**Background**

Electronics assemblers who build in small and medium batches still solder connectors, wires and shields by hand. They want a desktop soldering robot with two tables that works with an iron and fed solder wire. One person should load one table while the other is being soldered. It is a middle-priced product: it competes on price, but a missed joint costs the buyer more than a small saving. We expect to make 300 a year.

**Goals**

- Reach every joint in a field of 170 x 130 mm on each table, from the table top to 80 mm above it.
- Carry 10 kg on each table and 5 kg of added tooling on the head.
- Travel at 400 mm/s or more, and return to a joint within 0.1 mm.
- Approach a joint from any side, with the iron's lean adjustable over at least 15 degrees. Neither setting may call for re-teaching the joint.
- Heat the tip to 500 °C and clean it without the operator.
- Feed 0.8 mm wire at up to 40 mm/s, and report an empty reel or a jam.

**Constraints**

- At most 950 mm wide, 700 mm deep and 950 mm high, without reel and leads; at most 90 kg.
- 220 V mains, 350 W rated draw; air at 5 bar through 8 mm tube.
- Buyers' fixtures bolt down with M4 screws on a 40 mm grid.
- Indoor bench use, two shifts a day, in flux fumes.
- Electrical equipment to IEC 60204-1. An emergency stop must cut motor power until it is deliberately reset. The hot iron must not drop at a stop or power failure.
- The electrics must be reachable without disturbing the taught tables.
- The maker has a general machine shop with sheet-metal work, welding, painting and assembly. Foundries, moulders, extruders, grinders, heat treaters, electronics houses and motion-component dealers supply the rest.

**Design reasoning**

**Two tables, one head**

Loading has to go on while the iron works, so the two fixtures must move independently. A turntable with both fixtures back to back needs only one indexing drive, but both fixtures then move together and the head still needs its own front-to-back axis. A bridge that travels over fixed fixtures would move beam and loaded head, about 20 kg, over the operator's hands. I choose a fixed bridge with the head moving across (X), and two tables that slide front to back (Y1, Y2). A table with carriage and 10 kg is about 11.4 kg. At the front its rear edge stands 112 mm ahead of the tip line, so hands stay out from under the head.

The tables are 200 x 150 mm, 264 mm between centres, with 5 x 4 M4 holes at 40 mm. The outer edges of the two fields lie at ±217 mm. The tip cleaner stands left of the left table at -292 mm, so X needs 509 mm; I give it 520. Y gets 300 mm and Z 100 mm.

The frame has to be stiff and under 90 kg. A solid steel bed 660 x 510 x 15 mm would weigh 40 kg by itself. Instead two extruded aluminium sides are tied by two upright 15 mm steel cross members, with a 3 mm steel pan below for the electrics. The columns, 30 x 105 mm, bolt outside the sides, and the beam sits between them.

With the loaded head at mid-span, about 14 kg or 137 N, the beam's flanges alone give some 1.9 x 10^6 mm4. The sag is 137 x 660³ / (48 x 70,000 x 1.9 x 10^6) = 0.006 mm. Sideways, the X motor's peak of 209 N puts about 105 N on each column. Over the free 363 mm that gives 105 x 363³ / (12 x 70,000 x 200,000) = 0.03 mm, and only while accelerating.

Dowels set the frame square. Each pair has one round hole and one slot pointing at it, so an error in spacing cannot jam the joint.

**One belt drive, four times**

I want 400 mm/s from cheap motors. A screw of 10 mm lead would turn at 2,400 rpm, where a stepper has little torque left. A 20-tooth pulley on a 3 mm pitch belt moves 60 mm a turn and needs 400 rpm. X, Y1, Y2 and Z share the pulley, idler, tensioner and belt clamp.

- **Y:** 1.2 N m gives 1.2 x 2π / 0.06 = 125 N at most; I count on 88 N running. At 5 m/s² the loaded table needs 11.4 x 5 = 57 N.
- **X:** 2 N m gives 209 N, 147 N running. The loaded head needs 14 x 5 = 70 N.
- **Belt clamp:** six teeth hold the belt, so the worst load is 209 / 6 = 35 N a tooth.

These margins let the steppers run open loop. Servos with encoders would notice a lost step, but they cost more on every axis. Polyurethane buffers end the travels, and optical sensors give home.

Two shifts a day call for ball guides with wipers. Each table has two 12 mm rails with four blocks. X has two 15 mm rails 58 mm apart. The R axis hangs 134 mm in front of their seat, so even with the whole head's weight there the moment is 137 x 0.134 = 18 N m, or 160 N a block. That is small for this size of guide.

**A hot iron on a vertical axis**

A belt does not hold a load, so the Z motor has a power-off brake. Slide, iron and 5 kg weigh 72 N; the brake's 1.5 N m holds 157 N at the belt. A tension spring carries 11 to 28 N of the weight, less at the top. The motor there lifts 72 - 11 = 61 N out of its 88 N.

**A tip that stays put**

If the tip stood beside the turning axis, every change of approach would need a corrected X and Y, and extra stroke. So the tip lies on the R axis, and also at the centre of the 160 mm arc on which the iron tilts. R and tilt then change only the approach, as far as play and alignment allow. Tilt is set by hand from 15 to 35 degrees. The hanger also swings 8 degrees to reach under an overhang. That moves the tip about 27 mm, so joints taught plumb do not hold for that setting.

R has a 42 mm stepper and a 20:60 belt: 0.45 x 3 x 0.7 = 0.94 N m running. The iron unit, about 0.7 kg at 80 mm, needs some 0.23 N m to reach 300 degrees/s in 0.1 s.

The shaft's two bearings are 30.5 mm apart, and the tip hangs 248 mm below the lower one. Play there would grow eightfold at the tip. A wave washer therefore preloads them, and the outer rings set in retaining compound under that load. The iron floats 4 mm on a sprung slide, so a high joint lifts it and does not bend it.

**Wire, air and heat**

The feeder rides on the head, which keeps the guide tube short. A knurled 17 mm wheel sits directly on its motor, and a sprung roller presses the wire against it. One switch feels the wire above. Below, a sprung outlet block slides up to 3 mm when the wire jams and trips a second switch, at an estimated 4.7 N.

The cleaner blows the tip clean into a steel box with a tray that draws out to the rear. The iron's 48 V supply and control sit in their own case on the left column, with their own mains switch.

**How the pieces are made at 300 a year**

Nine long sections are extruded, sawn and drilled: sides, front panel, Y channels, strips, carriages, columns, beam, beam cover and head bracket. A die costs little against milling such chambers and grooves from solid, but it asks for one constant section, so ledges, screw webs and cable chambers run full length. The head cover and the controller's case are 1.5 mm steel, laser-cut, bent and powder coated, without press tools. Most blocks and plates are milled from 6061, with shapes kept to few set-ups. The R shaft, its spacers and the feeder's wheel and roller are turned stainless, because of the flux. Motors, guides, belts, supplies, iron and pendant are bought.

**Electrics under a lid**

Six drivers share a 24 V supply of 350 W, or 14.6 A. The motors are rated 3 + 3 x 2.8 + 2 x 1.5 = 14.4 A together. The stop opens both mains poles of that supply, sets the brake and shuts the air valve; only the reset button restores them. Toothed washers bond the anodised frame to earth.

Head cables climb inside the left column, pass through the beam and enter a drag chain of 40 mm radius. Free loops follow Z to two plugs on the slide.

Assembly runs from floor, members and sides to electrics, Y modules, rear panel and deck, then columns and beam, head, feeder and iron. For service the deck draws out rearward like a lid after two screws. Its openings for the Y channels are open at the front, so the tables stay in place. It needs half a metre of free room behind.

**Against the brief**

- **Field:** met. The tip covers x = -292 to 228 mm and the full table depth. The outer 4 mm of the right table lies beyond it, outside the field.
- **Height of joints:** met, from 5.5 mm below the table top to 94.5 mm above. A fixture 80 mm high passes with 14.5 mm to spare.
- **Payloads:** met on drive force at 10 kg a table. On the head missed as yet: drive and brake carry 5 kg, but the Z slide has no free threads to bolt added tooling to. It needs tapped holes and a bracket that reaches below the head cover, clear of the turning iron, its lead and the wire tube.
- **Speed:** 500 mm/s by design; torque at speed is to be tested.
- **Return within 0.1 mm:** to be tested. A full step is 60 / 200 = 0.3 mm, so it rests on microsteps, and on guide stiffness felt 372 mm below the beam's middle.
- **Approach:** range met, 360 degrees round and 20 degrees of lean against 15, with the hanger plumb. Leaning without re-teaching is missed as yet: the tilt slide has 0.03 mm of play at each edge of the arc, over lips 22 mm long, so the tip can stand 0.06 / 22 x 160 = 0.4 mm off to either side, and a new setting can shift it by twice that. A spring or set screw must hold the slide against one edge. The tip's offset from the R axis, which counts double over half a turn, has to be toleranced too. The range of approach sets the cleaner's height. In the outer 20 mm of the left table's field, at joints less than about 7 mm above the table, an iron that leans back and to the left by more than 25 degrees would strike the rim of a box 92 mm high. The box is therefore 82 mm high, with its nozzle lowered alike, which clears those 7 mm with 3 mm to spare.
- **Tip at 500 °C and cleaning:** to be tested. Over the cleaner the control shortens the Z stroke: it stops the tip 25 mm above the level of the table top, where the full stroke would take it 30 mm deeper.
- **Wire:** 340 degrees/s on the 17 mm wheel gives 50 mm/s against 40, met; both alarms to be tested.
- **Size:** met as modelled, about 851 mm wide with the head at its right end, where the drag chain overhangs the column, 602 mm deep (636 with the pendant's plug) and 856 mm high. With the screens and curtains called for below it is to be checked: 99 mm of width, 98 of depth and 94 of height are left for them, and the stopping distance sets how far forward the curtains stand.
- **Mass:** met without the screens and curtains, rated at 80 kg. With them and the other changes it is to be checked, since all together may add 10 kg at most.
- **Mains and air:** connections met, with two 220 V inlets, an 8 mm air union and a regulator for up to 7 bar. The 350 W draw is to be measured, and may be missed: the iron takes 150 W, and the motor supply alone can give 350 W. With the iron on, 200 W is left for all else, so at that measurement the drivers' currents, all but Z's, are set down until they keep within it, at some cost in acceleration.
- **Fixture grid:** met, M4 threads 40 mm apart on both tables.
- **Access to the electrics:** met for plugs, tests and a change of supply, though part of the control card lies under the left Y channel. A change of that card or of the interface board is awkward as yet, since two screws of each lie under the channel, where some 60 mm of height leaves room only for a short angled key: both boards need carriers that are screwed down clear of it. With the motor and logic supplies screwed on from below the floor, changing one would mean tipping the machine. Each therefore stands on a 3 mm aluminium plate that is screwed down from above. The motor supply's four screws are free with both tables halfway. With the tables then run to the rear, where they still cover its plate's last 36 mm, it is drawn forward and lifted out. The logic supply is drawn to the left from under the Y channel and lifted out with the left table at the front; the cleaner, which stands partly over the logic supply, comes off before that one is changed.
- **Stop and falling iron:** the brake holds 157 N against 72 N, so the iron stays up once it has closed. How far the slide sinks before that has to be worked out from the brake's delay, and the cut of motor power timed to it. The stop is missed as yet: a single relay cuts the motors, and if it sticks closed they stay powered. Two contactors in series must take its place, watched by a safety relay with a two-channel stop switch; their room in the base is still to be worked out. Conformity with IEC 60204-1 is to be tested.
- **Two shifts in fumes:** to be tested. Wipers and covers are the main protection.
- **Price:** not costed.

Two weak spots remain. Lost steps go unseen until the next homing, so the card checks its counts at the home sensors after every board. A hot iron and moving tables stand open to the operator: clear screens must enclose the head and part the tables, and a light curtain before each table must hold that table still and the head away while a hand is in. Cleaning then waits while the left table is loaded, and the stopping distance has to be worked out. The screens and curtains, the contactors with their safety relay and stop switch, the mount for tooling on the head, the spring or set screw for the tilt slide, and the carriers for the two boards are not in the model below yet, and all must be made before its release.

design.py (build123d, millimetres) builds the pieces and their assembly, and ends with product, the parts list, where each made piece names the folder of its shop programs. Its other words: bodies: what moves as one, the first standing still; joins: how the copies of a body hold; joints: a tree, each at 0 in the pose drawn; stops: copies that meet at the end of a range; loops: pins that close a linkage; couples: gears, screws, belts and cables; followers: pushed along until they touch; springs: their two ends; cables: drawn only; order: each copy with the way it comes from, and how far; show: about six seconds of the product at work; carries: the load of its use; yearly: how many are made in a year; spec: the ratings, loads, sizes and flows of such a product; drives: what moves each axis; tools: tool points with their payload. Part 1 of 5:

FILE: design.py
"""Desktop soldering robot: a bridge with X, Z and R over two Y tables, with wire feeder, tip cleaner, heater controller and pendant."""

import math
from collections import defaultdict
from contextlib import contextmanager
from functools import cache

from build123d import *


# ---------------------------------------------------------------- sizes
X_TRAVEL, Y_TRAVEL, Z_TRAVEL = 520, 300, 100
Z_RISE = 28  # what is left of the Z stroke upward
OVERRUN = 3  # from a software limit of Y or Z to its buffer

# ISO metric screws: pitch, clearance hole, counterbore and its depth
PITCH = {2: 0.4, 3: 0.5, 4: 0.7, 5: 0.8, 6: 1, 8: 1.25}
CLEAR = {2: 2.4, 3: 3.4, 4: 4.5, 5: 5.5, 6: 6.6}
SINK_D = {3: 6, 4: 7.5, 5: 9.5, 6: 11}
SINK = {3: 3.3, 4: 4.4, 5: 5.3}
WIDE = {3: 3.8, 4: 4.8}  # clearance holes whose threads lie beyond a bend
CLINCH = {3: (4.2, 6.3, 1.5), 4: (5.4, 7.9, 2)}  # self-clinching nuts: hole, body, height
DOWEL_D, DOWEL_IN, DOWEL_OUT, DOWEL_TIGHT, DOWEL_FREE = 6, 10, 6, 5.98, 6.02  # ISO 2338 pins of the frame, and their reamed holes
DOWEL_SLOT = 2  # the second dowel of a pair stands in a slot that is so much longer than wide
PIN_IN, PIN_TIGHT, PIN_FREE = 8, 3.97, 4.02  # the 4 mm dowels are pressed to the floor of their holes, or flush
LEAD_IN = 0.5

# base
BASE_W, BASE_D, BASE_H = 660, 510, 110
FOOT_H = 25
DECK_Z = FOOT_H + BASE_H
SIDE_W, SIDE_WALL = 24, 4
INNER = BASE_W / 2 - SIDE_W
SIDE_WEBS = (30, 80)  # heights of the solid webs that take screws
T_SLOT_X = 11
FLOOR_T, FLOOR_RIM, RIM_SCREW_Z = 3, 19, 14
FLOOR_Z = FOOT_H + FLOOR_T
DECK_T, DECK_SEAT = 2, 106
MEMBER_T, MEMBER_H = 15, DECK_SEAT - FLOOR_T
MEMBER_Y = (7.5, 392.5)
MEMBER_END_Z, MEMBER_DOWEL_Z, MEMBER_SEAT_W = (41, 63), (17, 88), 100
MEMBER_FOOT_X = (-190, -132, 132, 190)
LEDGE_W, LEDGE_T, LEDGE_Y = 16, 8, (90, 255, 420)
FEET_Y = (40, 470)
FEET = [(s * (INNER - LEDGE_W / 2), y) for s in (-1, 1) for y in FEET_Y]
SHEET_T = 1.5
REAR_LIP = 14
REAR_SCREW_X, REAR_DECK_Z = (-200, 0, 200), 97
REAR_H, TRIM_SCREW = 88, (20, 101)  # the deck draws out over the rear panel

# front panel
PANEL_FLAT, PANEL_NOSE, PANEL_FOOT, PANEL_CHIN = 19, 64, 52, 55
PANEL_SLOPE, PANEL_WALL, PANEL_END_T = 35, 3, 2
PANEL_BOLTS = [(x, z) for x in (-240, 0, 240) for z in (18, 97)]
PANEL_END_SCREWS = [(-59, 60), (-47, 5), (-5, 105)]
BUTTON_X, STOP_X, BUTTON_DOWN = (-131, 18, 68, 118, 168, 268), 218, 28
BUTTON_D, STOP_D, RESET_X = 19, 22, BUTTON_X[4]
FEED_ROCKER_X, POWER_ROCKER_X, SOCKET_X, ROCKER_Z = 150, 230, -234, 24
ROCKER_HOLE, ROCKER_R = (28, 22), 1.1  # KCD4 rocker
DSUB_HOLE, DSUB_SCREWS = (19, 11), (-12.5, 12.5)  # DE-9
INLET_HOLE, INLET_SCREWS = (28, 32), (-18, 18)  # IEC 60320 C14 with fuse drawer

# electrics in the base
SUPPLY_AT, SUPPLY_HOLES = (0, 245), [(x, y) for x in (-25, 25) for y in (-75, 75)]
LOGIC_AT, LOGIC_HOLES = (-215, 318), [(-27.5, 0), (27.5, 0)]
SUPPLY_PLATE_T, SUPPLY_PLATE_HOLES, LOGIC_PLATE_HOLES = 3, [(x, y) for x in (-50, 50) for y in (-115, 115)], [(-27, -48), (-27, 48)]  # screwed down from above
DRIVER_X, DRIVER_Y, DRIVER_HOLES = 241, [110 + 48 * k for k in range(6)], [(-44, 0), (44, 0)]
CARD_AT, CARD_HOLES = (-205, 110), [(x, y) for x in (-70, 70) for y in (-55, 55)]
BOARD_AT, BOARD_W, BOARD_D, BOARD_T = (-190, 226), 60, 90, 1.6
BOARD_HOLES = [(x, y) for x in (-25, 25) for y in (-40, 40)]
BOARD_PLUGS = {"card": (20, -22), "stop": (20, 3), "logic": (20, 24), "relay": (-20, -28), "rail": (-20, -14), "brake": (-20, 0), "valve": (-20, 14), "fans": (-20, 28)}
STANDOFF_H = 8
RELAY_AT, RELAY_HOLES = (230, 62), [(-30, 0), (30, 0)]
VALVE_AT, VALVE_HOLES = (-225, 440), [(0, -14), (0, 14)]
DUCT_X, DUCT_Y, DUCT_L, DUCT_SLOT, DUCT_HOLES = 80, 206, 344, 16, [(0, -150), (0, 150)]
EARTH_AT = [(232 - 16 * k, 455) for k in range(5)]  # from the inlet; to the rear panel, the front panel, the supplies and the deck
REAR_EARTH, PANEL_EARTH, DECK_EARTH = (214, 75), (190, -28), (30, REAR_DECK_Z)
SERRATED, EARTH_LUG_T = {3: (3.2, 6, 0.4), 4: (4.3, 8, 0.5), 5: (5.3, 9, 0.6), 6: (6.4, 10, 0.7)}, 0.5  # toothed washers: bore, outside, height
FAN_X, FAN_Z = (-40, 40), 50
INLET_X, SERIAL_X, REGULATOR_X, AIR_INLET_X, REAR_PORT_Z = 250, 195, -200, -270, 40

# motors and belt drives
NEMA23_W, NEMA23_PILOT, NEMA23_HOLES = 57, 38.1, [(x * 47.14 / 2, y * 47.14 / 2) for x in (-1, 1) for y in (-1, 1)]
NEMA17_W, NEMA17_PILOT, NEMA17_HOLES = 42.3, 22, [(x * 15.5, y * 15.5) for x in (-1, 1) for y in (-1, 1)]
BED_T, DRIVE_GAP = 8, 28  # the wall that carries a drive, and the room between it and the carriage
PULLEY_D, PULLEY_TEETH, BELT_PITCH, BELT_W, BELT_T, BELT_MID = 18.3, 20, 3, 15, 1.2, 16.5  # HTD 3M
BELT_NIP, JAW_TEETH, JAW_GROOVE = 0.2, 6, (1.7, 1.1, 0.75)  # squeeze on the belt's back; width, depth and radius of the grooves, for teeth of 1.75 x 1.2
IDLER_SEAT, IDLER_COLLAR, IDLER_W = 6, 1.5, 18
WHEEL_SEAT, PIN_SEAT = 11.03, 4.98  # for 685 bearings, set in retaining compound
TENSION_H, TENSION_Z, TENSION_ROWS, SLOT_X, HEEL_X, ANCHOR_X = 12, 7, (-6.5, 6.5), 24, 34, 42
CLAMP_L, CLAMP_T, CLAMP_HOLES, JAW_Z = 18, 10, [(-5, 15.5), (5, 15.5)], 4.5
BUFFER_D, BUFFER_Y = 15, 19
SENSOR_Y, SENSOR_HOLES, FLAG_HOLES = -19, (-9, 9), [(-4.5, -11), (4.5, -11)]
# guides: rail width, height, hole pitch, screw, its seat; block width, length, top, underside, holes along and across, their screw
MGN9 = (9, 6.5, 20, 3, 3, 20, 29, 10, 2, 10, 15, 3)
MGN12 = (12, 8, 25, 3, 3.5, 27, 45.4, 13, 3, 20, 20, 3)
HGH15 = (15, 15, 60, 4, 9.7, 34, 61.4, 28, 4.3, 26, 26, 4)
HSR15 = (15, 15, 60, 4, 9.7, 34, 56.6, 28, 4.7, 26, 26, 4)

# Y modules and tables
Y_SPACING, Y_LENGTH, Y_BED_Z = 264, 492, 110
CHANNEL_W, CHANNEL_SEAT, CHANNEL_BOLT_X = 110, 15, (-18, 18)
Y_RAIL_X, Y_RAIL_L, Y_RAIL_MID, Y_BLOCK_Y = (-35, 35), 425, 255, (-25, 25)
Y_MOTOR, Y_IDLER, Y_SENSOR_WAY = 445, 74.5, (SENSOR_Y, 126)
STRIP_W, STRIP_H, STRIP_WALL, CAP_H, CAP_T = 122, 17, 2.5, 30, 2
CAP_TOP, CAP_LOW = [(x, 25.5) for x in (-57, 57)], [(x, 9) for x in (-45.5, 45.5)]
END_BLOCK_T, END_BLOCK_H = 12, 24
CARRIAGE_W, CARRIAGE_L, CARRIAGE_H, PLATE_T = 145, 96, 37, 8
TABLE_W, TABLE_D, TABLE_Y, TABLE_GRID, TABLE_STOP_H = 200, 150, 105, 40, 3
TABLE_BOLTS = [(x, y) for x in (-67.5, 67.5) for y in (-30, 30)]

# bridge
COLUMN_W, COLUMN_D, COLUMN_Y, COLUMN_WALL = 30, 105, 380, 6
BEAM_TOP, BEAM_BOTTOM, BEAM_MID = 603, 498, 549.5
WEB_Y = 46  # from the columns' front to the rail seats
COLUMN_BOLT_Y = (20, 85)
BEAM_BOLTS = [(y, z) for y in (61, 85) for z in (-40.5, 40.5)]
COLUMN_DOWELS, BEAM_DOWELS = [(36, SIDE_WEBS[1]), (98, SIDE_WEBS[0])], [(70, z) for _, z in BEAM_BOLTS[:2]]
COLUMN_CAP_Y = (7.5, 97.5)
WAY_Y, WAY_Z, WAY_D, WAY_X = 452, 80, 24, -297  # the cable way up the left column and out of the beam
GROMMET_Y, AIR_WAY_Y = 350, 464  # where the heater's cable and the air tube go in
X_SENSOR_WAY, SENSOR_WAY_Y, LEAD_D = (24, 0), 38, 7  # the X sensor's lead goes down the left column's front chamber
BEAM_COVER_H, BEAM_COVER_D = 81, 8
BEAM_COVER_X, BEAM_COVER_Z = 355, (-16, 16)
X_RAIL_Z, X_RAIL_L, X_BLOCK_X = (-29, 29), 656, (-38, 38)
X_MOTOR, X_IDLER, X_SENSOR_Y = 287, -283, 9.5
X_BUFFER, X_BUFFER_Y = (10, 8), 12.5  # on the columns; the saddle's ends meet them 1 past the software limits
MOTOR_WINDOW, HOOD_X, HOOD_L, HOOD_D = (108, 60, 5.5), 268, 116, 28  # with room for a hand at the motor's plug
HOOD_HOLES = [(x, z) for x in (-40, 40) for z in (-41, 41)]
SADDLE_L, SADDLE_H, SADDLE_X, X_FLAG_HOLES = 122, 94, 13, [(-43, -5), (-43, 5)]  # its middle lies right of the head's
SADDLE_NOTCH = 24  # clears the home sensor and its screws with the buffers pressed in
HAT_L, HAT_H, HAT_NOTCH = 96, 24, (52, 30, 5.5)  # the notch clears the X sensor and its flag
HAT_FEET = [(x, z) for x in (-30, 30) for z in X_RAIL_Z]
HAT_BOLTS, HAT_DOWELS = [(x, z) for x in (-42, 42) for z in (-48.5, 48.5)], [(0, -48.5), (0, 48.5)]

# drag chain
CHAIN_R, CHAIN_H, CHAIN_W, CHAIN_BEND_X = 40, 20, 38, 70
CHAIN_LOWER, CHAIN_ROUND, CHAIN_UPPER = 15, 6, 14
CHAIN_PITCH = 2 * CHAIN_R * math.sin(math.pi / 2 / CHAIN_ROUND)
CHAIN_END_X, CHAIN_END_Y, CHAIN_TIE_X, CHAIN_TIE_W = 21, (-11, 11), 31, 27

# head: across from its middle, and heights over the beam's middle
HEAD_X, HEAD_W, HEAD_D, HEAD_STEP_D, HEAD_R = -246, 120, 104, 60, 9
HEAD_LOW, HEAD_STEP, HEAD_TOP = -65, 184, 266
HEAD_SCREW_Z = [-55 + 82 * k for k in range(4)]
HEAD_Y = COLUMN_Y + WEB_Y - DRIVE_GAP - PLATE_T - HAT_H - BED_T  # front of the Z plate
Z_RAIL_X, Z_RAIL_L, Z_RAIL_MID, Z_BLOCK_Z = -22, 240, 66, (54, 118)
Z_BELT_X, Z_MOTOR, Z_IDLER, Z_CLAMP = 22, 230, -5.5, 117
SPRING_X, SPRING_TOP, SPRING_LOW, SPRING_OUT, POST_NECK = -49, 250, -43, 14, 4
HEAD_WAY, Z_GUARD_X = (-28, 215), (-20, 45)
CHAIN_BRACKET_HOLES, REEL_PLATE_HOLES = [(-6, 112), (10, 112)], [(-48, 118), (-48, 166)]
JUNCTION_AT, JUNCTION_HOLES = (10, 80), [(-16, 0), (16, 0)]
BRAKE_D, BRAKE_L = 50, 35  # on the Z motor's back
PLUG_SHELF, PLUG_OUT, PLUG_X, PLUG_BRACKET_HOLES = 72, 18, (-40, 29), [(-20, 88), (10, 88)]  # the sockets on the Z slide
GX12_HOLE = 12.3

# R unit
R_X, R_OUT, R_LOW = -19, 30, -60  # across the head, before the slide, the housing's underside
HOUSING_W, HOUSING_H, HOUSING_LIP, R_PLATE_T = 44, 44, 4, 5
HOUSING_BOLTS = [(x, z) for x in (-15, 15) for z in (9, 27)]
HOUSING_TOP = [(x, y) for x in (-16, 16) for y in (-16, 16)]
R_BEARING, R_SEAT, WAVE_GAP = (12, 28, 8), 28.02, 1.5  # 6001, its seat, and the room for the wave washer
R_MOTOR_X, R_PULLEY_Z, R_PULLEY_H, R_SMALL_D, R_LARGE_D = 48.3, 54, 16, 12.2, 37.7  # GT2, 20 and 60 teeth
R_GUARD_SCREWS, CLIP_SCREW, CLIP_Y = [(-8, 37), (8, 37)], (-12, 8), 9
STOP_R, STOP_SWING, STOP_RING_T, STOP_FINGER_T = 15, 21, 2, 2.5  # the stop pin's circle, and its lost motion each way
SHAFT_D, SHAFT_NECK, SHAFT_LOW, SHAFT_TOP, SHAFT_FLAT_X = 12, 15, -62, 80, 5

# iron unit: heights from the R housing's underside; the slide's sizes run up the iron from its tip
SHAFT_CLAMP_Z, SHAFT_CLAMP_H, SHAFT_CLAMP_D, PINCH_X, HANGER_X = -58, 16, 22, 12, (-24, -12)
SLIT = 1.5
TIP_Z = -240  # the tip lies on the R axis, at the arc's centre
SWIVEL = 8
HANGER_LEDGE = (17, 4, 3)  # lands on the clamp when the hanger is plumb
ARC_X, ARC_T, ARC_R, ARC_W, ARC_ENDS, ARC_LIP = -30, 8, 160, 20, (-20, 26.5), 2
HANGER_ANGLES, HANGER_DOWELS = (-13.5, -10), (-16.5, -7)
SLIDE_ANGLES, SLIDE_HEAD = (-15, -11), (-17, -9)  # its head is cranked forward, so that the arc swings clear of the column and the controller
IRON_TILT, TILT_RANGE, IRON_D, IRON_NECK, IRON_FLOAT, IRON_PLUG = 25, (15, 35), 18, 14, 4, (14, 0, 176)
SLIDE_T, SLIDE_FOOT, SLIDE_LUG, SLIDE_TOP, LUG_T, SPRING_ROD_X = 6, 61, 124, 175, 8, -38
HOLDER_Z, HOLDER_T, HOLDER_LIP, HOLDER_PINCH_Y = 81, 11, 2, 15
IRON_RAIL_L, IRON_RAIL_MID, IRON_BLOCK_MID = 55, 102, 101
ROD_D, ROD_Y, NEEDLE_ROD_L = 5, -17, 90
SWIVEL_Y, SWIVEL_Z, ROD_CLAMP_T = -43, 51, 10

# wire feeder: across and up from its motor's axis
FEEDER_X, FEEDER_Z = -113, 141
FEEDER_BOX, FEEDER_FACE_T, FEEDER_BASE_T, PILLAR_L = (-36, 24, -43, 32), 10, 12, 42
PILLARS = [(17, -35), (-6, -35), (8, 26.5)]
WHEEL_D, WIRE_OUT, WIRE_D = 17, 6.5, 0.8
LEVER_PIVOT, LEVER_T, LEVER_SPRING_Y = (-24, 21), 6, -13
GUIDE_ROLLERS, GUIDE_SCREW, GUIDE_T = [(-2.6, 25.5), (-2.6, 48.5)], (7.5, 29), 3
INLET_SWITCH, OUTLET_SWITCH, SWITCH_HOLES, SWITCH_TIP, SWITCH_HINGE = (2.3, 67), (10.7, -30), (-4.75, 4.75), 6.4, (-7.75, -8)
OUTLET_SCREWS, OUTLET_H, OUTLET_SIDE = [(-4.4, -19.5), (-4.4, -33.5)], 12, -1.3
EYE_D, EYES = 1.8, [(57.5, 61), (77.2, 81)]  # the wire's closed eyes under and over the inlet switch
FENCE_BACK, GAUGE_SCREW_Y = 1.5, INLET_SWITCH[1] + SWITCH_TIP - 3  # without wire, the inlet switch's tip falls past the gauge screw to the fence
JAM_TRAVEL = 3  # a blocked wire drags the tube and the outlet block down by this
REEL_AT, REEL_PLATE_W, REEL_PLATE_T, SPINDLE_D, SPINDLE_L, SPINDLE_TILT = (-15, 134), 62, 4, 10, 68, 8
COLLAR_D, COLLAR_L, COLLAR_WAIST = 13, 12, (10, 4, 8)

# tip cleaner: from the middle of the box's front foot
CLEANER_X, CLEANER_Y, CLEANER_PLATE, CLEANER_PLATE_T = -292, 284, (-38, 72, -15, 136), 6
BOX_W, BOX_D, BOX_H, BOX_FOOT, BOX_MOUTH = 55, 120, 82, 15, 40  # low enough for an iron that leans over it from the left table
BOX_SCREWS = [(18, -9), (18, BOX_D + 9)]
BOX_VENTS, SPARE_HOLES = [(-4, 68), (-13, 59)], [(42, -2), (57, -2), (42, 30), (33, 128), (48, 128), (63, 128)]
SHELF_Z, TRAY_W, TRAY_D, TRAY_H, TRAY_GRIP, TRAY_SILL = 29, 50, 115, 15, (30, 20, 4), 1.5
T_NUT_Y = (30, 100)
AIR_X, AIR_Z = -8, 16
NOZZLE_ROD, NOZZLE_ROD_L, POST_CLAMP_Z, POST_SCREW_X = (-2, -6), 50, 52, 9
CLEAN_AT = (0, 8, 67)  # where the tip is blown clean
NOZZLE_YAW, NOZZLE_DIP, NOZZLE_SIDE, NOZZLE_Z, NOZZLE_SEAT, NOZZLE_L = 40, 20, -7.5, 72.5, 6, 13

# temperature controller: from the middle of its lower front edge
CASE_X, CASE_Y, CASE_Z, CASE_W, CASE_D, CASE_H, CASE_FLANGE = -423.5, 346, 174, 120, 110, 297, 16
FACE_SCREW_X, FACE_SCREW_Z, LID_SCREW_Y, LID_SCREW_Z = 52, (11, 186, 286), (18, 92), 10
DISPLAY_Z, DISPLAY_W, DISPLAY_H, KEY_X, KEY_Z, KEY_D, CASE_ROCKER = 230, 54, 32, (-20, 0, 20), 189, 12, (29, 108)
MODULE_STUDS = [(x, z) for x in (-36, 36) for z in (178, 254)]
HEATER_SUPPLY_Z, HEATER_SUPPLY_HOLES, CASE_INLET_Z = 165, [(x, z) for x in (-25, 25) for z in (-65, 65)], 45
CASE_FEET, IRON_SOCKET = [(x, y) for x in (-46, 46) for y in (10, 100)], (36, 32)
CASE_EARTH, FACE_EARTH, SIDE_EARTH, LID_EARTH = (32, 67), (-30, 108), (70, 45), (-47, 55)
BRACKET_T, BRACKET_Z, BRACKET_CASE_Y, BRACKET_COLUMN_Y = 5, (70, 230), (50, 90), 98

# slit rubber sleeves in the cable ways, which go in after the plugs have passed: hole, bore, length
GROMMETS = {"Grommet": (18, 6, SIDE_W), "Side grommet": (LEAD_D, 4, SIDE_W), "Channel grommet": (LEAD_D, 4, BED_T), "Air grommet": (9, 5, 4),
            "Long way grommet": (WAY_D, 19, SIDE_W), "Way grommet": (WAY_D, 19, COLUMN_WALL), "Head grommet": (WAY_D, 19, BED_T), "Feeder grommet": (16, 13, REEL_PLATE_T)}
FEEDER_WAY = (42, 0)

UP, DOWN, LEFT, RIGHT, FRONT, BACK = (0, 0, 1), (0, 0, -1), (-1, 0, 0), (1, 0, 0), (0, -1, 0), (0, 1, 0)
CUT = Mode.SUBTRACT


# ---------------------------------------------------------------- features
def facing(point, out, along=None):
    """A place at a point, with its z out of the face."""
    return Plane(point, x_dir=along or (BACK if out[0] else RIGHT), z_dir=out).location


def on(out, level, spots=((0, 0),)):
    """Places on the face that looks toward out and lies at level; spots give the two other coordinates."""
    k = [abs(v) for v in out].index(1)
    return [facing((*spot[:k], level, *spot[k:]), out) for spot in spots]


def about(centres, spots):
    """A hole pattern, repeated about each centre."""
    return [(a + x, b + y) for a, b in centres for x, y in spots]


def block(x0, x1, y0, y1, z0, z1, mode=Mode.ADD):
    with Locations(((x0 + x1) / 2, (y0 + y1) / 2, (z0 + z1) / 2)):
        Box(abs(x1 - x0), abs(y1 - y0), abs(z1 - z0), mode=mode)


def boss(d, z0, z1, spots=((0, 0),), mode=Mode.ADD):
    with Locations(*[(x, y, (z0 + z1) / 2) for x, y in spots]):
        Cylinder(d / 2, z1 - z0, mode=mode)


def holes(d, depth, places, mode=CUT):
    with Locations(*places):
        Cylinder(d / 2, depth, align=(Align.CENTER, Align.CENTER, Align.MAX), mode=mode)


def tapped(m, depth, places):
    """Blind threads, with the tap drill three pitches deeper."""
    holes(m, depth, places)
    holes(m - PITCH[m], depth + 3 * PITCH[m], places)


def reamed(d, depth, places):
    """Blind dowel holes, which end in the drill's point."""
    holes(d, depth, places)
    with Locations(*[place * Pos(0, 0, -depth) for place in places]):
        Cone(0, d / 2, 0.3 * d, align=(Align.CENTER, Align.CENTER, Align.MAX), mode=CUT)


def dowel_slots(wall, pairs):
    """Slots through a wall on the YZ plane; each points at the round hole of its pair, so its dowel only sets the direction."""
    with BuildSketch(Plane.YZ) as slots:
        for (hole_y, hole_z), (y, z) in pairs:
            with Locations((y, z)):
                SlotCenterToCenter(DOWEL_SLOT, DOWEL_FREE, rotation=math.degrees(math.atan2(z - hole_z, y - hole_y)))
    extrude(slots.sketch, wall, mode=CUT)


def sunk(m, depth, places):
    """Counterbored holes for cap screws."""
    holes(CLEAR[m], depth, places)
    holes(SINK_D[m], SINK[m], places)


def lead_in(d, places):
    """Chamfers at the mouths of holes."""
    with Locations(*places):
        Cone(d / 2, d / 2 + LEAD_IN, LEAD_IN, align=(Align.CENTER, Align.CENTER, Align.MAX), mode=CUT)


def area(x0, x1, y0, y1, r=0, mode=Mode.ADD):
    with Locations(((x0 + x1) / 2, (y0 + y1) / 2)):
        if r:
            RectangleRounded(abs(x1 - x0), abs(y1 - y0), r, mode=mode)
        else:
            Rectangle(abs(x1 - x0), abs(y1 - y0), mode=mode)


def discs(d, spots=((0, 0),), mode=CUT):
    with Locations(*spots):
        Circle(d / 2, mode=mode)


def outline(*points, mode=Mode.ADD):
    turning = sum(a[0] * b[1] - a[1] * b[0] for a, b in zip(points, points[1:] + points[:1]))
    Polygon(*(points if turning > 0 else points[::-1]), align=None, mode=mode)


def turned(*profile, mode=Mode.ADD):
    """A profile of (diameter, z), revolved about z."""
    with BuildSketch(Plane.XZ) as half:
        outline(*[(d / 2, z) for d, z in profile])
    revolve(half.sketch, Axis.Z, mode=mode)


def hexagon(across, z0, z1, mode=Mode.ADD):
    with BuildSketch(Plane.XY.offset(z0)) as flats:
        RegularPolygon(across / 2, 6, major_radius=False)
    extrude(flats.sketch, z1 - z0, mode=mode)


def folded(plane, middle, t, start, end, r=None):
    """Sheet of thickness t along a middle line with square bends of inside radius r, from start to end along the plane's normal."""
    points = [Vector(*p) for p in middle]
    normals = [(b - a).normalized().cross(Vector(DOWN)) * (t / 2) for a, b in zip(points, points[1:])]
    shifts = [normals[0], *(a + b for a, b in zip(normals, normals[1:])), normals[-1]]
    with BuildSketch(plane.offset(start)) as section:
        outline(*[tuple(p + s)[:2] for p, s in zip(points, shifts)], *[tuple(p - s)[:2] for p, s in zip(points, shifts)][::-1])
        for p, s, a, b in zip(points[1:], shifts[1:], normals, normals[1:]):
            inward = s if a.cross(b).Z > 0 else -s
            fillet(section.vertices().sort_by_distance(p + inward)[0], r or t)
            fillet(section.vertices().sort_by_distance(p - inward)[0], (r or t) + t)
    extrude(section.sketch, end - start, dir=plane.z_dir)


def rail_holes(guide, length):
    count = int((length - 10) // guide[2]) + 1
    return [(k - (count - 1) / 2) * guide[2] for k in range(count)]


def block_holes(guide):
    """Across and along the rail."""
    return [(a * guide[10] / 2, b * guide[9] / 2) for a in (-1, 1) for b in (-1, 1)]


def on_arc(angles, centre=TIP_Z, radius=ARC_R):
    """Spots (y, z) on the arc's middle line, or on another circle about its centre."""
    return [(radius * math.sin(math.radians(a)), centre + radius * math.cos(math.radians(a))) for a in angles]


class Drive:
    """A belt drive on its bed: x runs from the motor to the idler; near and far are the ends of the clamp's travel."""

    def __init__(self, place, span, clamp, near=None, far=None, home=None):
        self.place, self.span, self.home = place, span, home
        self.idler, self.clamp = place * Pos(span, 0), place * Pos(clamp, 0)
        reach = CLAMP_L / 2 + OVERRUN + BUFFER_D / 2
        self.buffers = [place * Pos(x, BUFFER_Y) for x in (near - reach, far + reach)] if home else []

    def drill(self):
        """The pilot bore and the threads that the drive needs in its bed."""
        holes(NEMA23_PILOT + 0.1, BED_T, [self.place])
        holes(4, BED_T, [self.place * Pos(*p) for p in NEMA23_HOLES] + self.buffers)
        holes(4, BED_T, [self.idler * Pos(x, y) for x in (SLOT_X, ANCHOR_X) for y in TENSION_ROWS])
        if self.home:
            holes(3, BED_T, [self.place * Pos(self.home + x, SENSOR_Y) for x in SENSOR_HOLES])


Y_FRONT, Z_NEAR = Y_MOTOR - TABLE_Y, Z_MOTOR - Z_CLAMP - Z_RISE
Y_DRIVE = Drive(facing((0, Y_MOTOR, 0), UP, FRONT), Y_MOTOR - Y_IDLER, Y_FRONT, Y_FRONT - Y_TRAVEL, Y_FRONT, Y_FRONT + 6)
X_DRIVE = Drive(facing((X_MOTOR, WEB_Y, 0), FRONT, LEFT), X_MOTOR - X_IDLER, X_MOTOR - HEAD_X - SADDLE_X)
Z_DRIVE = Drive(facing((Z_BELT_X, Z_MOTOR, 0), UP, FRONT), Z_MOTOR - Z_IDLER, Z_NEAR + Z_RISE, Z_NEAR, Z_NEAR + Z_TRAVEL, Z_NEAR - 6)
SLOPE = Pos(0, -PANEL_FLAT, BASE_H) * Rot(PANEL_SLOPE, 0, 0) * Pos(0, -BUTTON_DOWN)  # the buttons' line on the front panel
JET = Rot(-NOZZLE_DIP, 0, 0) * facing((NOZZLE_SIDE, -NOZZLE_SEAT, 0), BACK)  # the nozzle's seat on its clamp
SIDE_DOWEL_PAIRS = [[(y, FLOOR_T + z) for z in MEMBER_DOWEL_Z] for y in MEMBER_Y]  # a round hole below, a slot above
COLUMN_DOWEL_PAIRS = [COLUMN_DOWELS[::-1], about([(0, BEAM_MID - FOOT_H)], BEAM_DOWELS)]  # likewise
SLIDE_BOLTS = on_arc(SLIDE_ANGLES, 0)
X_BLOCKS = [(x, z) for x in X_BLOCK_X for z in X_RAIL_Z]
Y_BLOCKS = [(x, y) for x in Y_RAIL_X for y in Y_BLOCK_Y]
Z_BLOCKS = [(Z_RAIL_X, z) for z in Z_BLOCK_Z]
CLAMP_SPOTS, FLAG_SPOTS = [(y, x) for x, y in CLAMP_HOLES], [(y, x) for x, y in FLAG_HOLES]  # on a Y or Z carriage
X_CLAMP_SPOTS = [(x, -y) for x, y in CLAMP_HOLES]
CHAIN_START_X, CHAIN_HEAD_X = (CHAIN_BEND_X - n * CHAIN_PITCH for n in (CHAIN_LOWER, CHAIN_UPPER))
CHAIN_SHELF = BEAM_TOP + 2 * CHAIN_R - BEAM_MID
RIM_SCREWS, DECK_SCREWS = ([(x, z) for x in REAR_SCREW_X] for z in (RIM_SCREW_Z, REAR_DECK_Z))
REAR_SCREWS = [(s * (INNER + SIDE_W / 2), z) for s in (-1, 1) for z in SIDE_WEBS] + RIM_SCREWS
TRIM_SCREWS = [(s * (INNER + TRIM_SCREW[0]), TRIM_SCREW[1]) for s in (-1, 1)]
MEMBER_SEAT, AIR_WAY_Z = Y_BED_Z - BED_T - FLOOR_Z, DECK_Z + CLEANER_PLATE_T + AIR_Z
FACE_SCREWS = [(s * FACE_SCREW_X, z) for s in (-1, 1) for z in FACE_SCREW_Z]
T_NUTS = [(-INNER - T_SLOT_X - CLEANER_X, y) for y in T_NUT_Y]


def fan_holes(size):
    half = {60: 50, 80: 71.5}[size] / 2
    return [(x, y) for x in (-half, half) for y in (-half, half)]


# ---------------------------------------------------------------- base
@cache
def make_floor_plate():  # the pan that carries the electrics
    with BuildPart() as plate:
        with BuildSketch():
            area(0.5 - INNER, INNER - 0.5, 0, BASE_D - 12, 2)
            discs(CLEAR[6], [(x, y) for x in MEMBER_FOOT_X for y in MEMBER_Y])
            discs(CLEAR[5], [(s * (INNER - LEDGE_W / 2), y) for s in (-1, 1) for y in LEDGE_Y])
            discs(9, about([SUPPLY_AT], SUPPLY_HOLES) + about([LOGIC_AT], LOGIC_HOLES))  # room for the screw heads under the supplies' plates
            discs(4, about([SUPPLY_AT], SUPPLY_PLATE_HOLES) + about([LOGIC_AT], LOGIC_PLATE_HOLES))
            discs(8.5, FEET)
            discs(4, about([(DRIVER_X, y) for y in DRIVER_Y], DRIVER_HOLES) + about([RELAY_AT], RELAY_HOLES))
            discs(4, about([(-DUCT_X, DUCT_Y), (DUCT_X, DUCT_Y)], DUCT_HOLES) + EARTH_AT)
            discs(3, about([CARD_AT], CARD_HOLES) + about([BOARD_AT], BOARD_HOLES) + about([VALVE_AT], VALVE_HOLES))
            with Locations((0, 75)), GridLocations(8, 0, 13, 1):  # air inlet
                SlotOverall(90, 4, rotation=90, mode=CUT)
        extrude(amount=FLOOR_T)
        back, half = BASE_D - FLOOR_T / 2, INNER - LEDGE_W - 1
        folded(Plane.YZ, [(BASE_D - 12, FLOOR_T / 2), (back, FLOOR_T / 2), (back, FLOOR_RIM)], FLOOR_T, -half, half)
        holes(4, FLOOR_T, on(BACK, BASE_D, RIM_SCREWS))
    return plate.part


@cache
def make_motor_supply_plate():
    with BuildPart() as plate:
        with BuildSketch():
            area(-57, 57, -121, 121, 2)
            discs(CLEAR[4], SUPPLY_HOLES + SUPPLY_PLATE_HOLES)
        extrude(amount=SUPPLY_PLATE_T)
    return plate.part


@cache
def make_logic_supply_plate():  # its two ears lie clear of the left Y channel, within a key's reach
    with BuildPart() as plate:
        with BuildSketch():
            area(-40, 40, -40, 40)
            area(-40, -14, -55, 55)
            discs(CLEAR[3], LOGIC_HOLES)
            discs(CLEAR[4], LOGIC_PLATE_HOLES)
        extrude(amount=SUPPLY_PLATE_T)
    return plate.part


@cache
def make_cross_member():  # ties the sides together and carries both Y modules
    middles = (-Y_SPACING / 2, Y_SPACING / 2)
    with BuildPart() as member:
        with BuildSketch(Plane.XZ):
            area(-INNER, INNER, 0, MEMBER_H)
            area(-100, 100, 22, 62, 8, CUT)
            for s, x in zip((-1, 1), middles):
                area(x - 62, x + 62, MEMBER_SEAT - 2, MEMBER_H + 10, 2, CUT)
                area(x - MEMBER_SEAT_W / 2, x + MEMBER_SEAT_W / 2, MEMBER_SEAT - 2, MEMBER_SEAT)
                area(s * 205, s * 280, 22, 82, 8, CUT)
                area(s * (INNER - LEDGE_W - 2), s * (INNER + 10), -10, LEDGE_T + 1, 2, CUT)
        extrude(amount=MEMBER_T / 2, both=True)
        holes(CLEAR[5], MEMBER_T, on(BACK, MEMBER_T / 2, [(x, z - FLOOR_T) for x, z in PANEL_BOLTS]))
        tapped(6, 15, on(DOWN, 0, [(x, 0) for x in MEMBER_FOOT_X]))
        tapped(5, 12, on(UP, MEMBER_SEAT, [(middle + x, 0) for middle in middles for x in CHANNEL_BOLT_X]))
        reamed(DOWEL_TIGHT, DOWEL_IN, on(UP, MEMBER_SEAT, [(x, 0) for x in middles]))
        for out in (LEFT, RIGHT):
            tapped(6, 14, on(out, out[0] * INNER, [(0, z) for z in MEMBER_END_Z]))
            reamed(DOWEL_TIGHT, DOWEL_IN, on(out, out[0] * INNER, [(0, z) for z in MEMBER_DOWEL_Z]))
    return member.part


def base_side(left):
    with BuildPart() as side:
        with BuildSketch(Plane.XZ) as section:
            area(0, SIDE_W, 0, BASE_H)
            area(-LEDGE_W, 0, FLOOR_T, FLOOR_T + LEDGE_T)
            for z0, z1 in ((SIDE_WALL, SIDE_WEBS[0] - 5), (SIDE_WEBS[0] + 5, SIDE_WEBS[1] - 5), (SIDE_WEBS[1] + 5, 97)):
                area(SIDE_WALL, SIDE_W - SIDE_WALL, z0, z1, mode=CUT)
            area(T_SLOT_X - 3, T_SLOT_X + 3, BASE_H - 3, BASE_H, mode=CUT)
            area(T_SLOT_X - 5, T_SLOT_X + 5, BASE_H - 9, BASE_H - 3, mode=CUT)
            area(0, 4, DECK_SEAT, DECK_SEAT + DECK_T + 0.7, mode=CUT)  # the deck slides in this groove
            fillet(section.vertices(), 0.5)
        extrude(amount=-BASE_D)
        bolts = [(y, FLOOR_T + z) for y in MEMBER_Y for z in MEMBER_END_Z]
        holes(CLEAR[6], SIDE_WALL, on(RIGHT, SIDE_WALL, bolts))
        holes(SINK_D[6], SIDE_WALL, on(RIGHT, SIDE_W, bolts))
        tapped(6, 16, on(RIGHT, SIDE_W, [(COLUMN_Y + y, z) for y in COLUMN_BOLT_Y for z in SIDE_WEBS]))
        holes(DOWEL_FREE, SIDE_WALL, on(LEFT, 0, [hole for hole, _ in SIDE_DOWEL_PAIRS]))
        dowel_slots(SIDE_WALL, SIDE_DOWEL_PAIRS)
        reamed(DOWEL_TIGHT, DOWEL_IN, on(RIGHT, SIDE_W, about([(COLUMN_Y, 0)], COLUMN_DOWELS)))
        holes(8, LEDGE_T, on(DOWN, FLOOR_T, [(-LEDGE_W / 2, y) for y in FEET_Y]))
        holes(5, LEDGE_T, on(DOWN, FLOOR_T, [(-LEDGE_W / 2, y) for y in LEDGE_Y]))
        tapped(4, 10, on(BACK, BASE_D, [(SIDE_W / 2, z) for z in SIDE_WEBS] + [TRIM_SCREW]))
        if left:
            holes(WAY_D, SIDE_W, on(RIGHT, SIDE_W, [(WAY_Y, WAY_Z - FOOT_H)]))
            holes(GROMMETS["Grommet"][0], SIDE_W, on(RIGHT, SIDE_W, [(GROMMET_Y, WAY_Z - FOOT_H)]))
            holes(LEAD_D, SIDE_W, on(RIGHT, SIDE_W, [(COLUMN_Y + SENSOR_WAY_Y, WAY_Z - FOOT_H)]))
            mirror(about=Plane.YZ, mode=Mode.REPLACE)
    return side.part


@cache
def make_left_side():
    return base_side(left=True)


@cache
def make_right_side():
    return base_side(left=False)


def panel_outline():
    nose = BASE_H - (PANEL_NOSE - PANEL_FLAT) * math.tan(math.radians(PANEL_SLOPE))
    with BuildSketch() as face:
        outline((0, 0), (0, BASE_H), (-PANEL_FLAT, BASE_H), (-PANEL_NOSE, nose), (-PANEL_NOSE, PANEL_CHIN), (-PANEL_FOOT, PANEL_CHIN), (-PANEL_FOOT, 0))
        fillet([v for v in face.vertices() if v.X < -1 and v.Y > PANEL_CHIN + 1], 6)
        fillet([v for v in face.vertices() if v.X < -1 and v.Y < PANEL_CHIN + 1], 1.5)
    return face.sketch


@cache
def make_front_panel():
    skin = panel_outline()
    with BuildPart() as panel:
        with BuildSketch(Plane.YZ):
            add(skin)
            offset(amount=-PANEL_WALL, mode=CUT)
            area(-PANEL_WALL - 1, 0, 25, 88, mode=CUT)  # open at the back, between two bolting flanges
            area(-6, 0, 1, 26, 0.5)
            area(-6, 0, 87, BASE_H - 1, 0.5)
            with Locations(*PANEL_END_SCREWS):
                RectangleRounded(7, 7, 1.5)
        extrude(amount=BASE_W / 2, both=True)
        holes(BUTTON_D + 0.2, PANEL_WALL + 1, [SLOPE * Pos(x, 0) for x in BUTTON_X])
        holes(STOP_D + 0.3, PANEL_WALL + 1, [SLOPE * Pos(STOP_X, 0)])
        with BuildSketch(Plane.XZ.offset(PANEL_FOOT)):
            with Locations((FEED_ROCKER_X, ROCKER_Z), (POWER_ROCKER_X, ROCKER_Z)):
                RectangleRounded(*ROCKER_HOLE, ROCKER_R)
            with Locations((SOCKET_X, ROCKER_Z)):
                RectangleRounded(*DSUB_HOLE, 2.2)
            discs(CLEAR[3], [(SOCKET_X + x, ROCKER_Z) for x in DSUB_SCREWS], Mode.ADD)
        extrude(amount=-PANEL_WALL, mode=CUT)
        holes(5, 6, on(BACK, 0, PANEL_BOLTS))
        holes(CLEAR[4], PANEL_WALL, on(DOWN, 0, [PANEL_EARTH]))
        for out in (LEFT, RIGHT):
            tapped(3, 8, on(out, out[0] * BASE_W / 2, PANEL_END_SCREWS))
    return panel.part


@cache
def make_panel_end():
    skin = panel_outline()
    with BuildPart() as plate:
        with BuildSketch():
            add(skin)
            discs(CLEAR[3], PANEL_END_SCREWS)
        extrude(amount=PANEL_END_T)
    return plate.part


@cache
def make_deck():
    back = BASE_D - DECK_T / 2
    with BuildPart() as deck:
        folded(Plane.YZ, [(0, DECK_T / 2), (back, DECK_T / 2), (back, -16)], DECK_T, 1 - INNER, INNER - 1)
        block(-INNER - 3.5, INNER + 3.5, 0, BASE_D - 12, 0, DECK_T)  # the edges that lie in the sides' grooves
        for x in (-Y_SPACING / 2, Y_SPACING / 2):
            block(x - CHANNEL_W / 2 - 0.5, x + CHANNEL_W / 2 + 0.5, 0, Y_LENGTH + 0.5, 0, DECK_T, CUT)
        holes(CLEAR[4], DECK_T, on(BACK, BASE_D, about([(0, -DECK_SEAT)], [DECK_EARTH])))
        holes(CLINCH[4][0], DECK_T, on(BACK, BASE_D, about([(0, -DECK_SEAT)], DECK_SCREWS)))
    return deck.part


def grille(d):
    """Ring slots over a fan, with four spokes."""
    with BuildSketch() as slots:
        for outer in range(d, 15, -14):
            Circle(outer / 2)
            Circle(outer / 2 - 3.5, mode=CUT)
        for angle in (45, -45):
            Rectangle(d + 2, 3, rotation=angle, mode=CUT)
    return slots.sketch


@cache
def make_rear_panel():
    slots = grille(56)
    with BuildPart() as panel:
        block(-BASE_W / 2, BASE_W / 2, 0, SHEET_T, 0, REAR_H)
        with BuildSketch(Plane.XZ):
            with Locations(*[(x, FAN_Z) for x in FAN_X]):
                add(slots)
            with Locations((INLET_X, REAR_PORT_Z)):
                Rectangle(*INLET_HOLE)
            with Locations((SERIAL_X, REAR_PORT_Z)):
                RectangleRounded(*DSUB_HOLE, 2.2)
            discs(WIDE[4], REAR_SCREWS, Mode.ADD)
            discs(CLEAR[4], [REAR_EARTH] + about([(x, FAN_Z) for x in FAN_X], fan_holes(60)), Mode.ADD)
            discs(CLEAR[3], [(SERIAL_X + x, REAR_PORT_Z) for x in DSUB_SCREWS], Mode.ADD)
            discs(CLEAR[3], [(INLET_X + x, REAR_PORT_Z) for x in INLET_SCREWS], Mode.ADD)
            discs(STOP_D + 0.3, [(REGULATOR_X, REAR_PORT_Z)], Mode.ADD)
            discs(16.3, [(AIR_INLET_X, REAR_PORT_Z)], Mode.ADD)
        extrude(amount=-SHEET_T, mode=CUT)
    return panel.part


@cache
def make_rear_trim():  # fast to the deck; two screws hold both in the base
    top = BASE_H + 1 + SHEET_T / 2
    with BuildPart() as trim:
        folded(Plane.YZ, [(SHEET_T / 2, REAR_H + 0.5), (SHEET_T / 2, top), (-REAR_LIP, top)], SHEET_T, -BASE_W / 2, BASE_W / 2, 1)
        holes(WIDE[4], SHEET_T, on(BACK, SHEET_T, DECK_SCREWS + [DECK_EARTH]))
        holes(CLEAR[4], SHEET_T, on(BACK, SHEET_T, TRIM_SCREWS))
    return trim.part


@cache
def make_interface_board():
    with BuildPart() as board:
        with BuildSketch():
            Rectangle(BOARD_W, BOARD_D)
            discs(3.2, BOARD_HOLES)
        extrude(amount=BOARD_T)
    return board.part


# ---------------------------------------------------------------- belt drive, shared by X, Y1, Y2 and Z
@cache
def make_idler_block():
    with BuildPart() as slider:
        with BuildSketch():
            area(-8, HEEL_X, -11, 11, 2)
            discs(6)
            with Locations(*[(SLOT_X, y) for y in TENSION_ROWS]):
                SlotCenterToCenter(6, CLEAR[4], mode=CUT)
        extrude(amount=TENSION_H)
        block(-8, 14, -11, 11, IDLER_SEAT, TENSION_H, CUT)
        tapped(3, 12, on(RIGHT, HEEL_X, [(0, TENSION_Z)]))
    return slider.part


@cache
def make_tension_anchor():
    with BuildPart() as anchor:
        with BuildSketch():
            RectangleRounded(8, 22, 1)
            discs(CLEAR[4], [(0, y) for y in TENSION_ROWS])
        extrude(amount=TENSION_H)
        holes(CLEAR[3], 8, on(RIGHT, 4, [(0, TENSION_Z)]))
    return anchor.part


@cache
def make_idler_pin():  # pressed into a 6 H7 hole; carries two 685 bearings
    top = IDLER_COLLAR + IDLER_W
    with BuildPart() as pin:
        turned((0, 0.2 - IDLER_SEAT), (5.4, 0.2 - IDLER_SEAT), (6.03, 1 - IDLER_SEAT), (6.03, 0), (6.8, 0), (6.8, IDLER_COLLAR),
               (PIN_SEAT, IDLER_COLLAR), (PIN_SEAT, top - 0.3), (4.4, top), (0, top))
        tapped(3, 7, on(UP, top))
    return pin.part


@cache
def make_belt_clamp():
    face = PULLEY_D / 2 + BELT_T
    with BuildPart() as clamp:
        block(-CLAMP_L / 2, CLAMP_L / 2, face, face + CLAMP_T, 1, DRIVE_GAP)
        tapped(3, 9, on(UP, DRIVE_GAP, CLAMP_HOLES))
        holes(3, CLAMP_T, on(FRONT, face, [(x, JAW_Z) for x, _ in CLAMP_HOLES]))
    return clamp.part


JAW_FACE, JAW_TOP = PULLEY_D / 2 + BELT_NIP, BELT_MID + BELT_W / 2


def belt_jaw_blank():
    with BuildPart() as blank:
        block(-9.5, 9.5, JAW_FACE - 4, JAW_FACE, 1, JAW_TOP)
        block(-9.5, 9.5, JAW_FACE, PULLEY_D / 2 + BELT_T, 1, 7.8)  # the heel
        holes(CLEAR[3], 6, on(FRONT, JAW_FACE - 4, [(x, JAW_Z) for x, _ in CLAMP_HOLES]))
    return blank.part


@cache
def make_belt_jaw():  # its screws squeeze the belt's back and wedge six teeth in the grooves before the heel seats
    width, depth, radius = JAW_GROOVE
    with BuildPart() as jaw:
        add(belt_jaw_blank())
        with BuildSketch(Plane.XZ.offset(-JAW_FACE)), Locations((0, JAW_TOP)), GridLocations(BELT_PITCH, 0, JAW_TEETH, 1):
            SlotCenterToCenter(2 * BELT_W, width, rotation=90)
        extrude(amount=depth, mode=CUT)
        fillet([edge for edge in jaw.edges() if abs(edge.center().Y - JAW_FACE + depth) < 0.01 and edge.center().Z < JAW_TOP - 1], radius)
    return jaw.part


@cache
def make_home_flag():
    with BuildPart() as flag:
        folded(Plane.YZ, [(-6, -0.5), (SENSOR_Y, -0.5), (SENSOR_Y, -20)], 1, -9, 9)
        holes(CLEAR[3], 1, on(UP, 0, FLAG_HOLES))
    return flag.part

# ---------------------------------------------------------------- Y modules
@cache
def make_y_channel():
    half = CHANNEL_W / 2
    with BuildPart() as channel:
        with BuildSketch(Plane.XZ) as section:
            area(-half, half, -BED_T, DRIVE_GAP - 2)
            area(4 - half, half - 4, CHANNEL_SEAT, DRIVE_GAP, mode=CUT)
            area(-27, 27, 0, DRIVE_GAP, mode=CUT)
            for s in (-1, 1):
                area(s * 31.5, s * (half - 4), 4 - BED_T, CHANNEL_SEAT - 7, mode=CUT)
            fillet(section.vertices(), 0.5)
        extrude(amount=-Y_LENGTH)
        Y_DRIVE.drill()
        holes(LEAD_D, BED_T, on(UP, 0, [Y_SENSOR_WAY]))
        holes(3, 7, on(UP, CHANNEL_SEAT, [(x, Y_RAIL_MID + y) for x in Y_RAIL_X for y in rail_holes(MGN12, Y_RAIL_L)[::2]]))
        holes(4, 7, on(UP, CHANNEL_SEAT, [(x, y) for x in Y_RAIL_X for y in (END_BLOCK_T / 2, Y_LENGTH - END_BLOCK_T / 2)]))
        sunk(5, BED_T, on(UP, 0, [(x, y) for x in CHANNEL_BOLT_X for y in MEMBER_Y]))
        holes(DOWEL_FREE, BED_T, on(UP, 0, [(0, MEMBER_Y[0])]))
        with BuildSketch(), Locations((0, MEMBER_Y[1])):  # the rear dowel only sets its direction
            SlotCenterToCenter(DOWEL_SLOT, DOWEL_FREE, rotation=90)
        extrude(amount=-BED_T, mode=CUT)
    return channel.part


@cache
def make_y_end_block():
    with BuildPart() as end:
        block(-50, 50, -END_BLOCK_T / 2, END_BLOCK_T / 2, 0, END_BLOCK_H)
        holes(CLEAR[4], END_BLOCK_H, on(DOWN, 0, [(x, 0) for x in Y_RAIL_X]))
        holes(4, END_BLOCK_T, on(FRONT, -END_BLOCK_T / 2, [(x, z + DECK_Z - Y_BED_Z - CHANNEL_SEAT) for x, z in CAP_LOW]))
    return end.part


@cache
def make_cover_strip():
    half = STRIP_W / 2
    with BuildPart() as strip:
        with BuildSketch(Plane.XZ) as section:
            area(-half, half, -STRIP_H, 0)
            area(STRIP_WALL - half, half - STRIP_WALL, -STRIP_H, -8, mode=CUT)
            area(7.5 - half, half - 7.5, -STRIP_H, -STRIP_WALL, mode=CUT)
            fillet(section.vertices(), 0.8)
        extrude(amount=-Y_LENGTH)
        ports = [(x, z - CAP_H) for x, z in CAP_TOP]
        tapped(3, 8, on(FRONT, 0, ports) + on(BACK, Y_LENGTH, ports))
    return strip.part


@cache
def make_strip_cap():
    with BuildPart() as cap:
        with BuildSketch():
            area(-STRIP_W / 2, STRIP_W / 2, 0.3, CAP_H, 1)
            discs(CLEAR[3], CAP_TOP)
            discs(CLEAR[4], CAP_LOW)
        extrude(amount=CAP_T)
    return cap.part


@cache
def make_y_carriage():
    half = CARRIAGE_W / 2
    with BuildPart() as carriage:
        with BuildSketch(Plane.XZ) as section:
            area(-half, half, 0, CARRIAGE_H)
            area(10 - half, half - 10, PLATE_T, CARRIAGE_H, mode=CUT)
            fillet(section.vertices(), 0.5)
        extrude(amount=CARRIAGE_L / 2, both=True)
        sunk(3, PLATE_T, on(UP, PLATE_T, about(Y_BLOCKS, block_holes(MGN12)) + CLAMP_SPOTS))
        holes(3, PLATE_T, on(UP, PLATE_T, FLAG_SPOTS))
        tapped(5, 11, on(UP, CARRIAGE_H, TABLE_BOLTS))
    return carriage.part


@cache
def make_table():
    with BuildPart() as table:
        with BuildSketch():
            RectangleRounded(TABLE_W, TABLE_D, 3)
            with GridLocations(TABLE_GRID, TABLE_GRID, 5, 4):
                Circle(2, mode=CUT)  # M4, for fixtures
        extrude(amount=PLATE_T)
        sunk(5, PLATE_T, on(UP, PLATE_T, TABLE_BOLTS))
    return table.part


# ---------------------------------------------------------------- bridge
def column(left):
    top, mid = BEAM_TOP - CAP_T - FOOT_H, BEAM_MID - FOOT_H
    with BuildPart() as post:
        with BuildSketch() as section:
            area(0, COLUMN_W, 0, COLUMN_D)
            for y0, y1 in ((13, COLUMN_D / 2 - 2), (COLUMN_D / 2 + 2, COLUMN_D - 13)):
                area(COLUMN_WALL, COLUMN_W - COLUMN_WALL, y0, y1, mode=CUT)
            with Locations(*[(x, y) for x in (0, COLUMN_W) for y in (5, 30, 75)]):
                Rectangle(2.4, 2, mode=CUT)
            fillet(section.vertices(), 0.5)
        extrude(amount=top)
        bolts = [(y, z) for y in COLUMN_BOLT_Y for z in SIDE_WEBS] + about([(0, mid)], BEAM_BOLTS)
        holes(CLEAR[6], COLUMN_WALL, on(RIGHT, COLUMN_WALL, bolts))
        holes(SINK_D[6], COLUMN_WALL, on(RIGHT, COLUMN_W, bolts))
        reamed(DOWEL_FREE, DOWEL_OUT + 1, on(LEFT, 0, [hole for hole, _ in COLUMN_DOWEL_PAIRS]))
        dowel_slots(COLUMN_WALL, COLUMN_DOWEL_PAIRS)
        tapped(4, 8, on(UP, top, [(COLUMN_W / 2, y) for y in COLUMN_CAP_Y]))
        tapped(4, 9, on(FRONT, 0, [(BEAM_COVER_X - BASE_W / 2, mid + z) for z in BEAM_COVER_Z]))
        if left:
            holes(WAY_D, COLUMN_WALL, on(LEFT, 0, [(WAY_Y - COLUMN_Y, z) for z in (WAY_Z - FOOT_H, mid)]))
            holes(GROMMETS["Air grommet"][0], COLUMN_WALL, on(LEFT, 0, [(AIR_WAY_Y - COLUMN_Y, AIR_WAY_Z - FOOT_H)]))
            tapped(3, 7, on(LEFT, 0, [(X_SENSOR_Y, mid + z) for z in SENSOR_HOLES]))
            holes(LEAD_D, COLUMN_WALL, on(LEFT, 0, [(X_SENSOR_WAY[0], mid + X_SENSOR_WAY[1]), (SENSOR_WAY_Y, WAY_Z - FOOT_H)]))
            holes(6.5, COLUMN_W, on(LEFT, 0, [(WEB_Y - TENSION_Z, mid)]))  # for the key that tensions the X belt
            tapped(5, 13, on(RIGHT, COLUMN_W, [(BRACKET_COLUMN_Y, CASE_Z - FOOT_H + z) for z in BRACKET_Z]))
            mirror(about=Plane.YZ, mode=Mode.REPLACE)
    return post.part


@cache
def make_left_column():
    return column(left=True)


@cache
def make_right_column():
    return column(left=False)


@cache
def make_column_cap():
    with BuildPart() as cap:
        with BuildSketch():
            area(-COLUMN_W / 2, COLUMN_W / 2, 0, COLUMN_D, 1)
            discs(CLEAR[4], [(0, y) for y in COLUMN_CAP_Y])
        extrude(amount=CAP_T)
    return cap.part


@cache
def make_beam():
    top, low, room = BEAM_TOP - BEAM_MID, BEAM_BOTTOM - BEAM_MID, SADDLE_H / 2 + 1.5
    with BuildPart() as beam:
        with BuildSketch(Plane.YZ) as section:
            area(0, COLUMN_D, low, top)
            area(0, 8, low, room - 1.5, mode=CUT)
            area(8, WEB_Y, -room, room, mode=CUT)
            area(WEB_Y + BED_T, COLUMN_D - 4, -room, room, mode=CUT)  # rear chamber
            for y, z in BEAM_BOLTS[2:]:  # ribs for the columns' screws and dowels
                area(WEB_Y + BED_T, y + 6, math.copysign(abs(z) - 6, z), math.copysign(room, z))
            with Locations((14, top), (40, top)):
                Rectangle(2, 2.4, mode=CUT)
            fillet(section.vertices().sort_by_distance((0, top))[1:], 0.5)
            fillet(section.vertices().sort_by_distance((0, top))[0], 4)
        extrude(amount=BASE_W / 2, both=True)
        X_DRIVE.drill()
        holes(4, BED_T, on(FRONT, WEB_Y, [(x, z) for x in rail_holes(HSR15, X_RAIL_L) for z in X_RAIL_Z]))
        with BuildSketch(Plane.XZ.offset(-COLUMN_D)):  # the motor's window
            with Locations((HOOD_X, 0)):
                RectangleRounded(*MOTOR_WINDOW)
        extrude(amount=4, mode=CUT)
        holes(3, 4, on(BACK, COLUMN_D, about([(HOOD_X, 0)], HOOD_HOLES)))
        holes(WAY_D, 20, on(UP, top, [(WAY_X, WAY_Y - COLUMN_Y)]))
        tapped(3, 8, on(UP, top, [(CHAIN_START_X - CHAIN_END_X, WAY_Y - COLUMN_Y + y) for y in CHAIN_END_Y]))
        for out in (LEFT, RIGHT):
            tapped(6, 17, on(out, out[0] * BASE_W / 2, BEAM_BOLTS))
            reamed(DOWEL_TIGHT, DOWEL_IN, on(out, out[0] * BASE_W / 2, BEAM_DOWELS))
    return beam.part


@cache
def make_beam_cover():
    half = BEAM_COVER_H / 2
    with BuildPart() as cover:
        with BuildSketch(Plane.YZ) as section:
            outline((0, half), (-3, half), (-BEAM_COVER_D, half - 11), (-BEAM_COVER_D, 0), (3 - BEAM_COVER_D, 0), (3 - BEAM_COVER_D, half - 12), (-1.5, half - 4), (0, half - 4))
            area(-BEAM_COVER_D, 0, BEAM_COVER_Z[1] - 4, BEAM_COVER_Z[1] + 4)  # rib under the screws
            area(-BEAM_COVER_D, 1 - BEAM_COVER_D, half - 14, half - 12.5, mode=CUT)
            mirror(about=Plane.XZ)
            fillet([v for v in section.vertices() if abs(v.Y) > 1], 0.4)
        extrude(amount=BASE_W / 2 + COLUMN_W, both=True)
        holes(CLEAR[4], BEAM_COVER_D, on(BACK, 0, [(s * BEAM_COVER_X, z) for s in (-1, 1) for z in BEAM_COVER_Z]))
    return cover.part


@cache
def make_motor_hood():
    half = SHEET_T / 2
    with BuildPart() as hood:
        folded(Plane.YZ, [(half, -47), (half, -31.5), (HOOD_D, -31.5), (HOOD_D, 31.5), (half, 31.5), (half, 47)], SHEET_T, -HOOD_L / 2, HOOD_L / 2)
        holes(CLEAR[3], SHEET_T, on(FRONT, 0, HOOD_HOLES))
    return hood.part


@cache
def make_x_saddle():
    with BuildPart() as saddle:
        with BuildSketch():
            RectangleRounded(SADDLE_L, SADDLE_H, 2)
            discs(5, about([(-SADDLE_X, 0)], HAT_FEET))
            discs(3, X_FLAG_HOLES)
            discs(SADDLE_NOTCH, [(-SADDLE_L / 2, 0)])
        extrude(amount=PLATE_T)
        sunk(4, PLATE_T, on(UP, PLATE_T, about(X_BLOCKS, block_holes(HSR15))))
        sunk(3, PLATE_T, on(UP, PLATE_T, X_CLAMP_SPOTS))
    return saddle.part


@cache
def make_x_flag():
    with BuildPart() as flag:
        with BuildSketch():
            area(-60, -39, -10, 10, 1)
            discs(CLEAR[3], X_FLAG_HOLES)
        extrude(amount=1)
    return flag.part
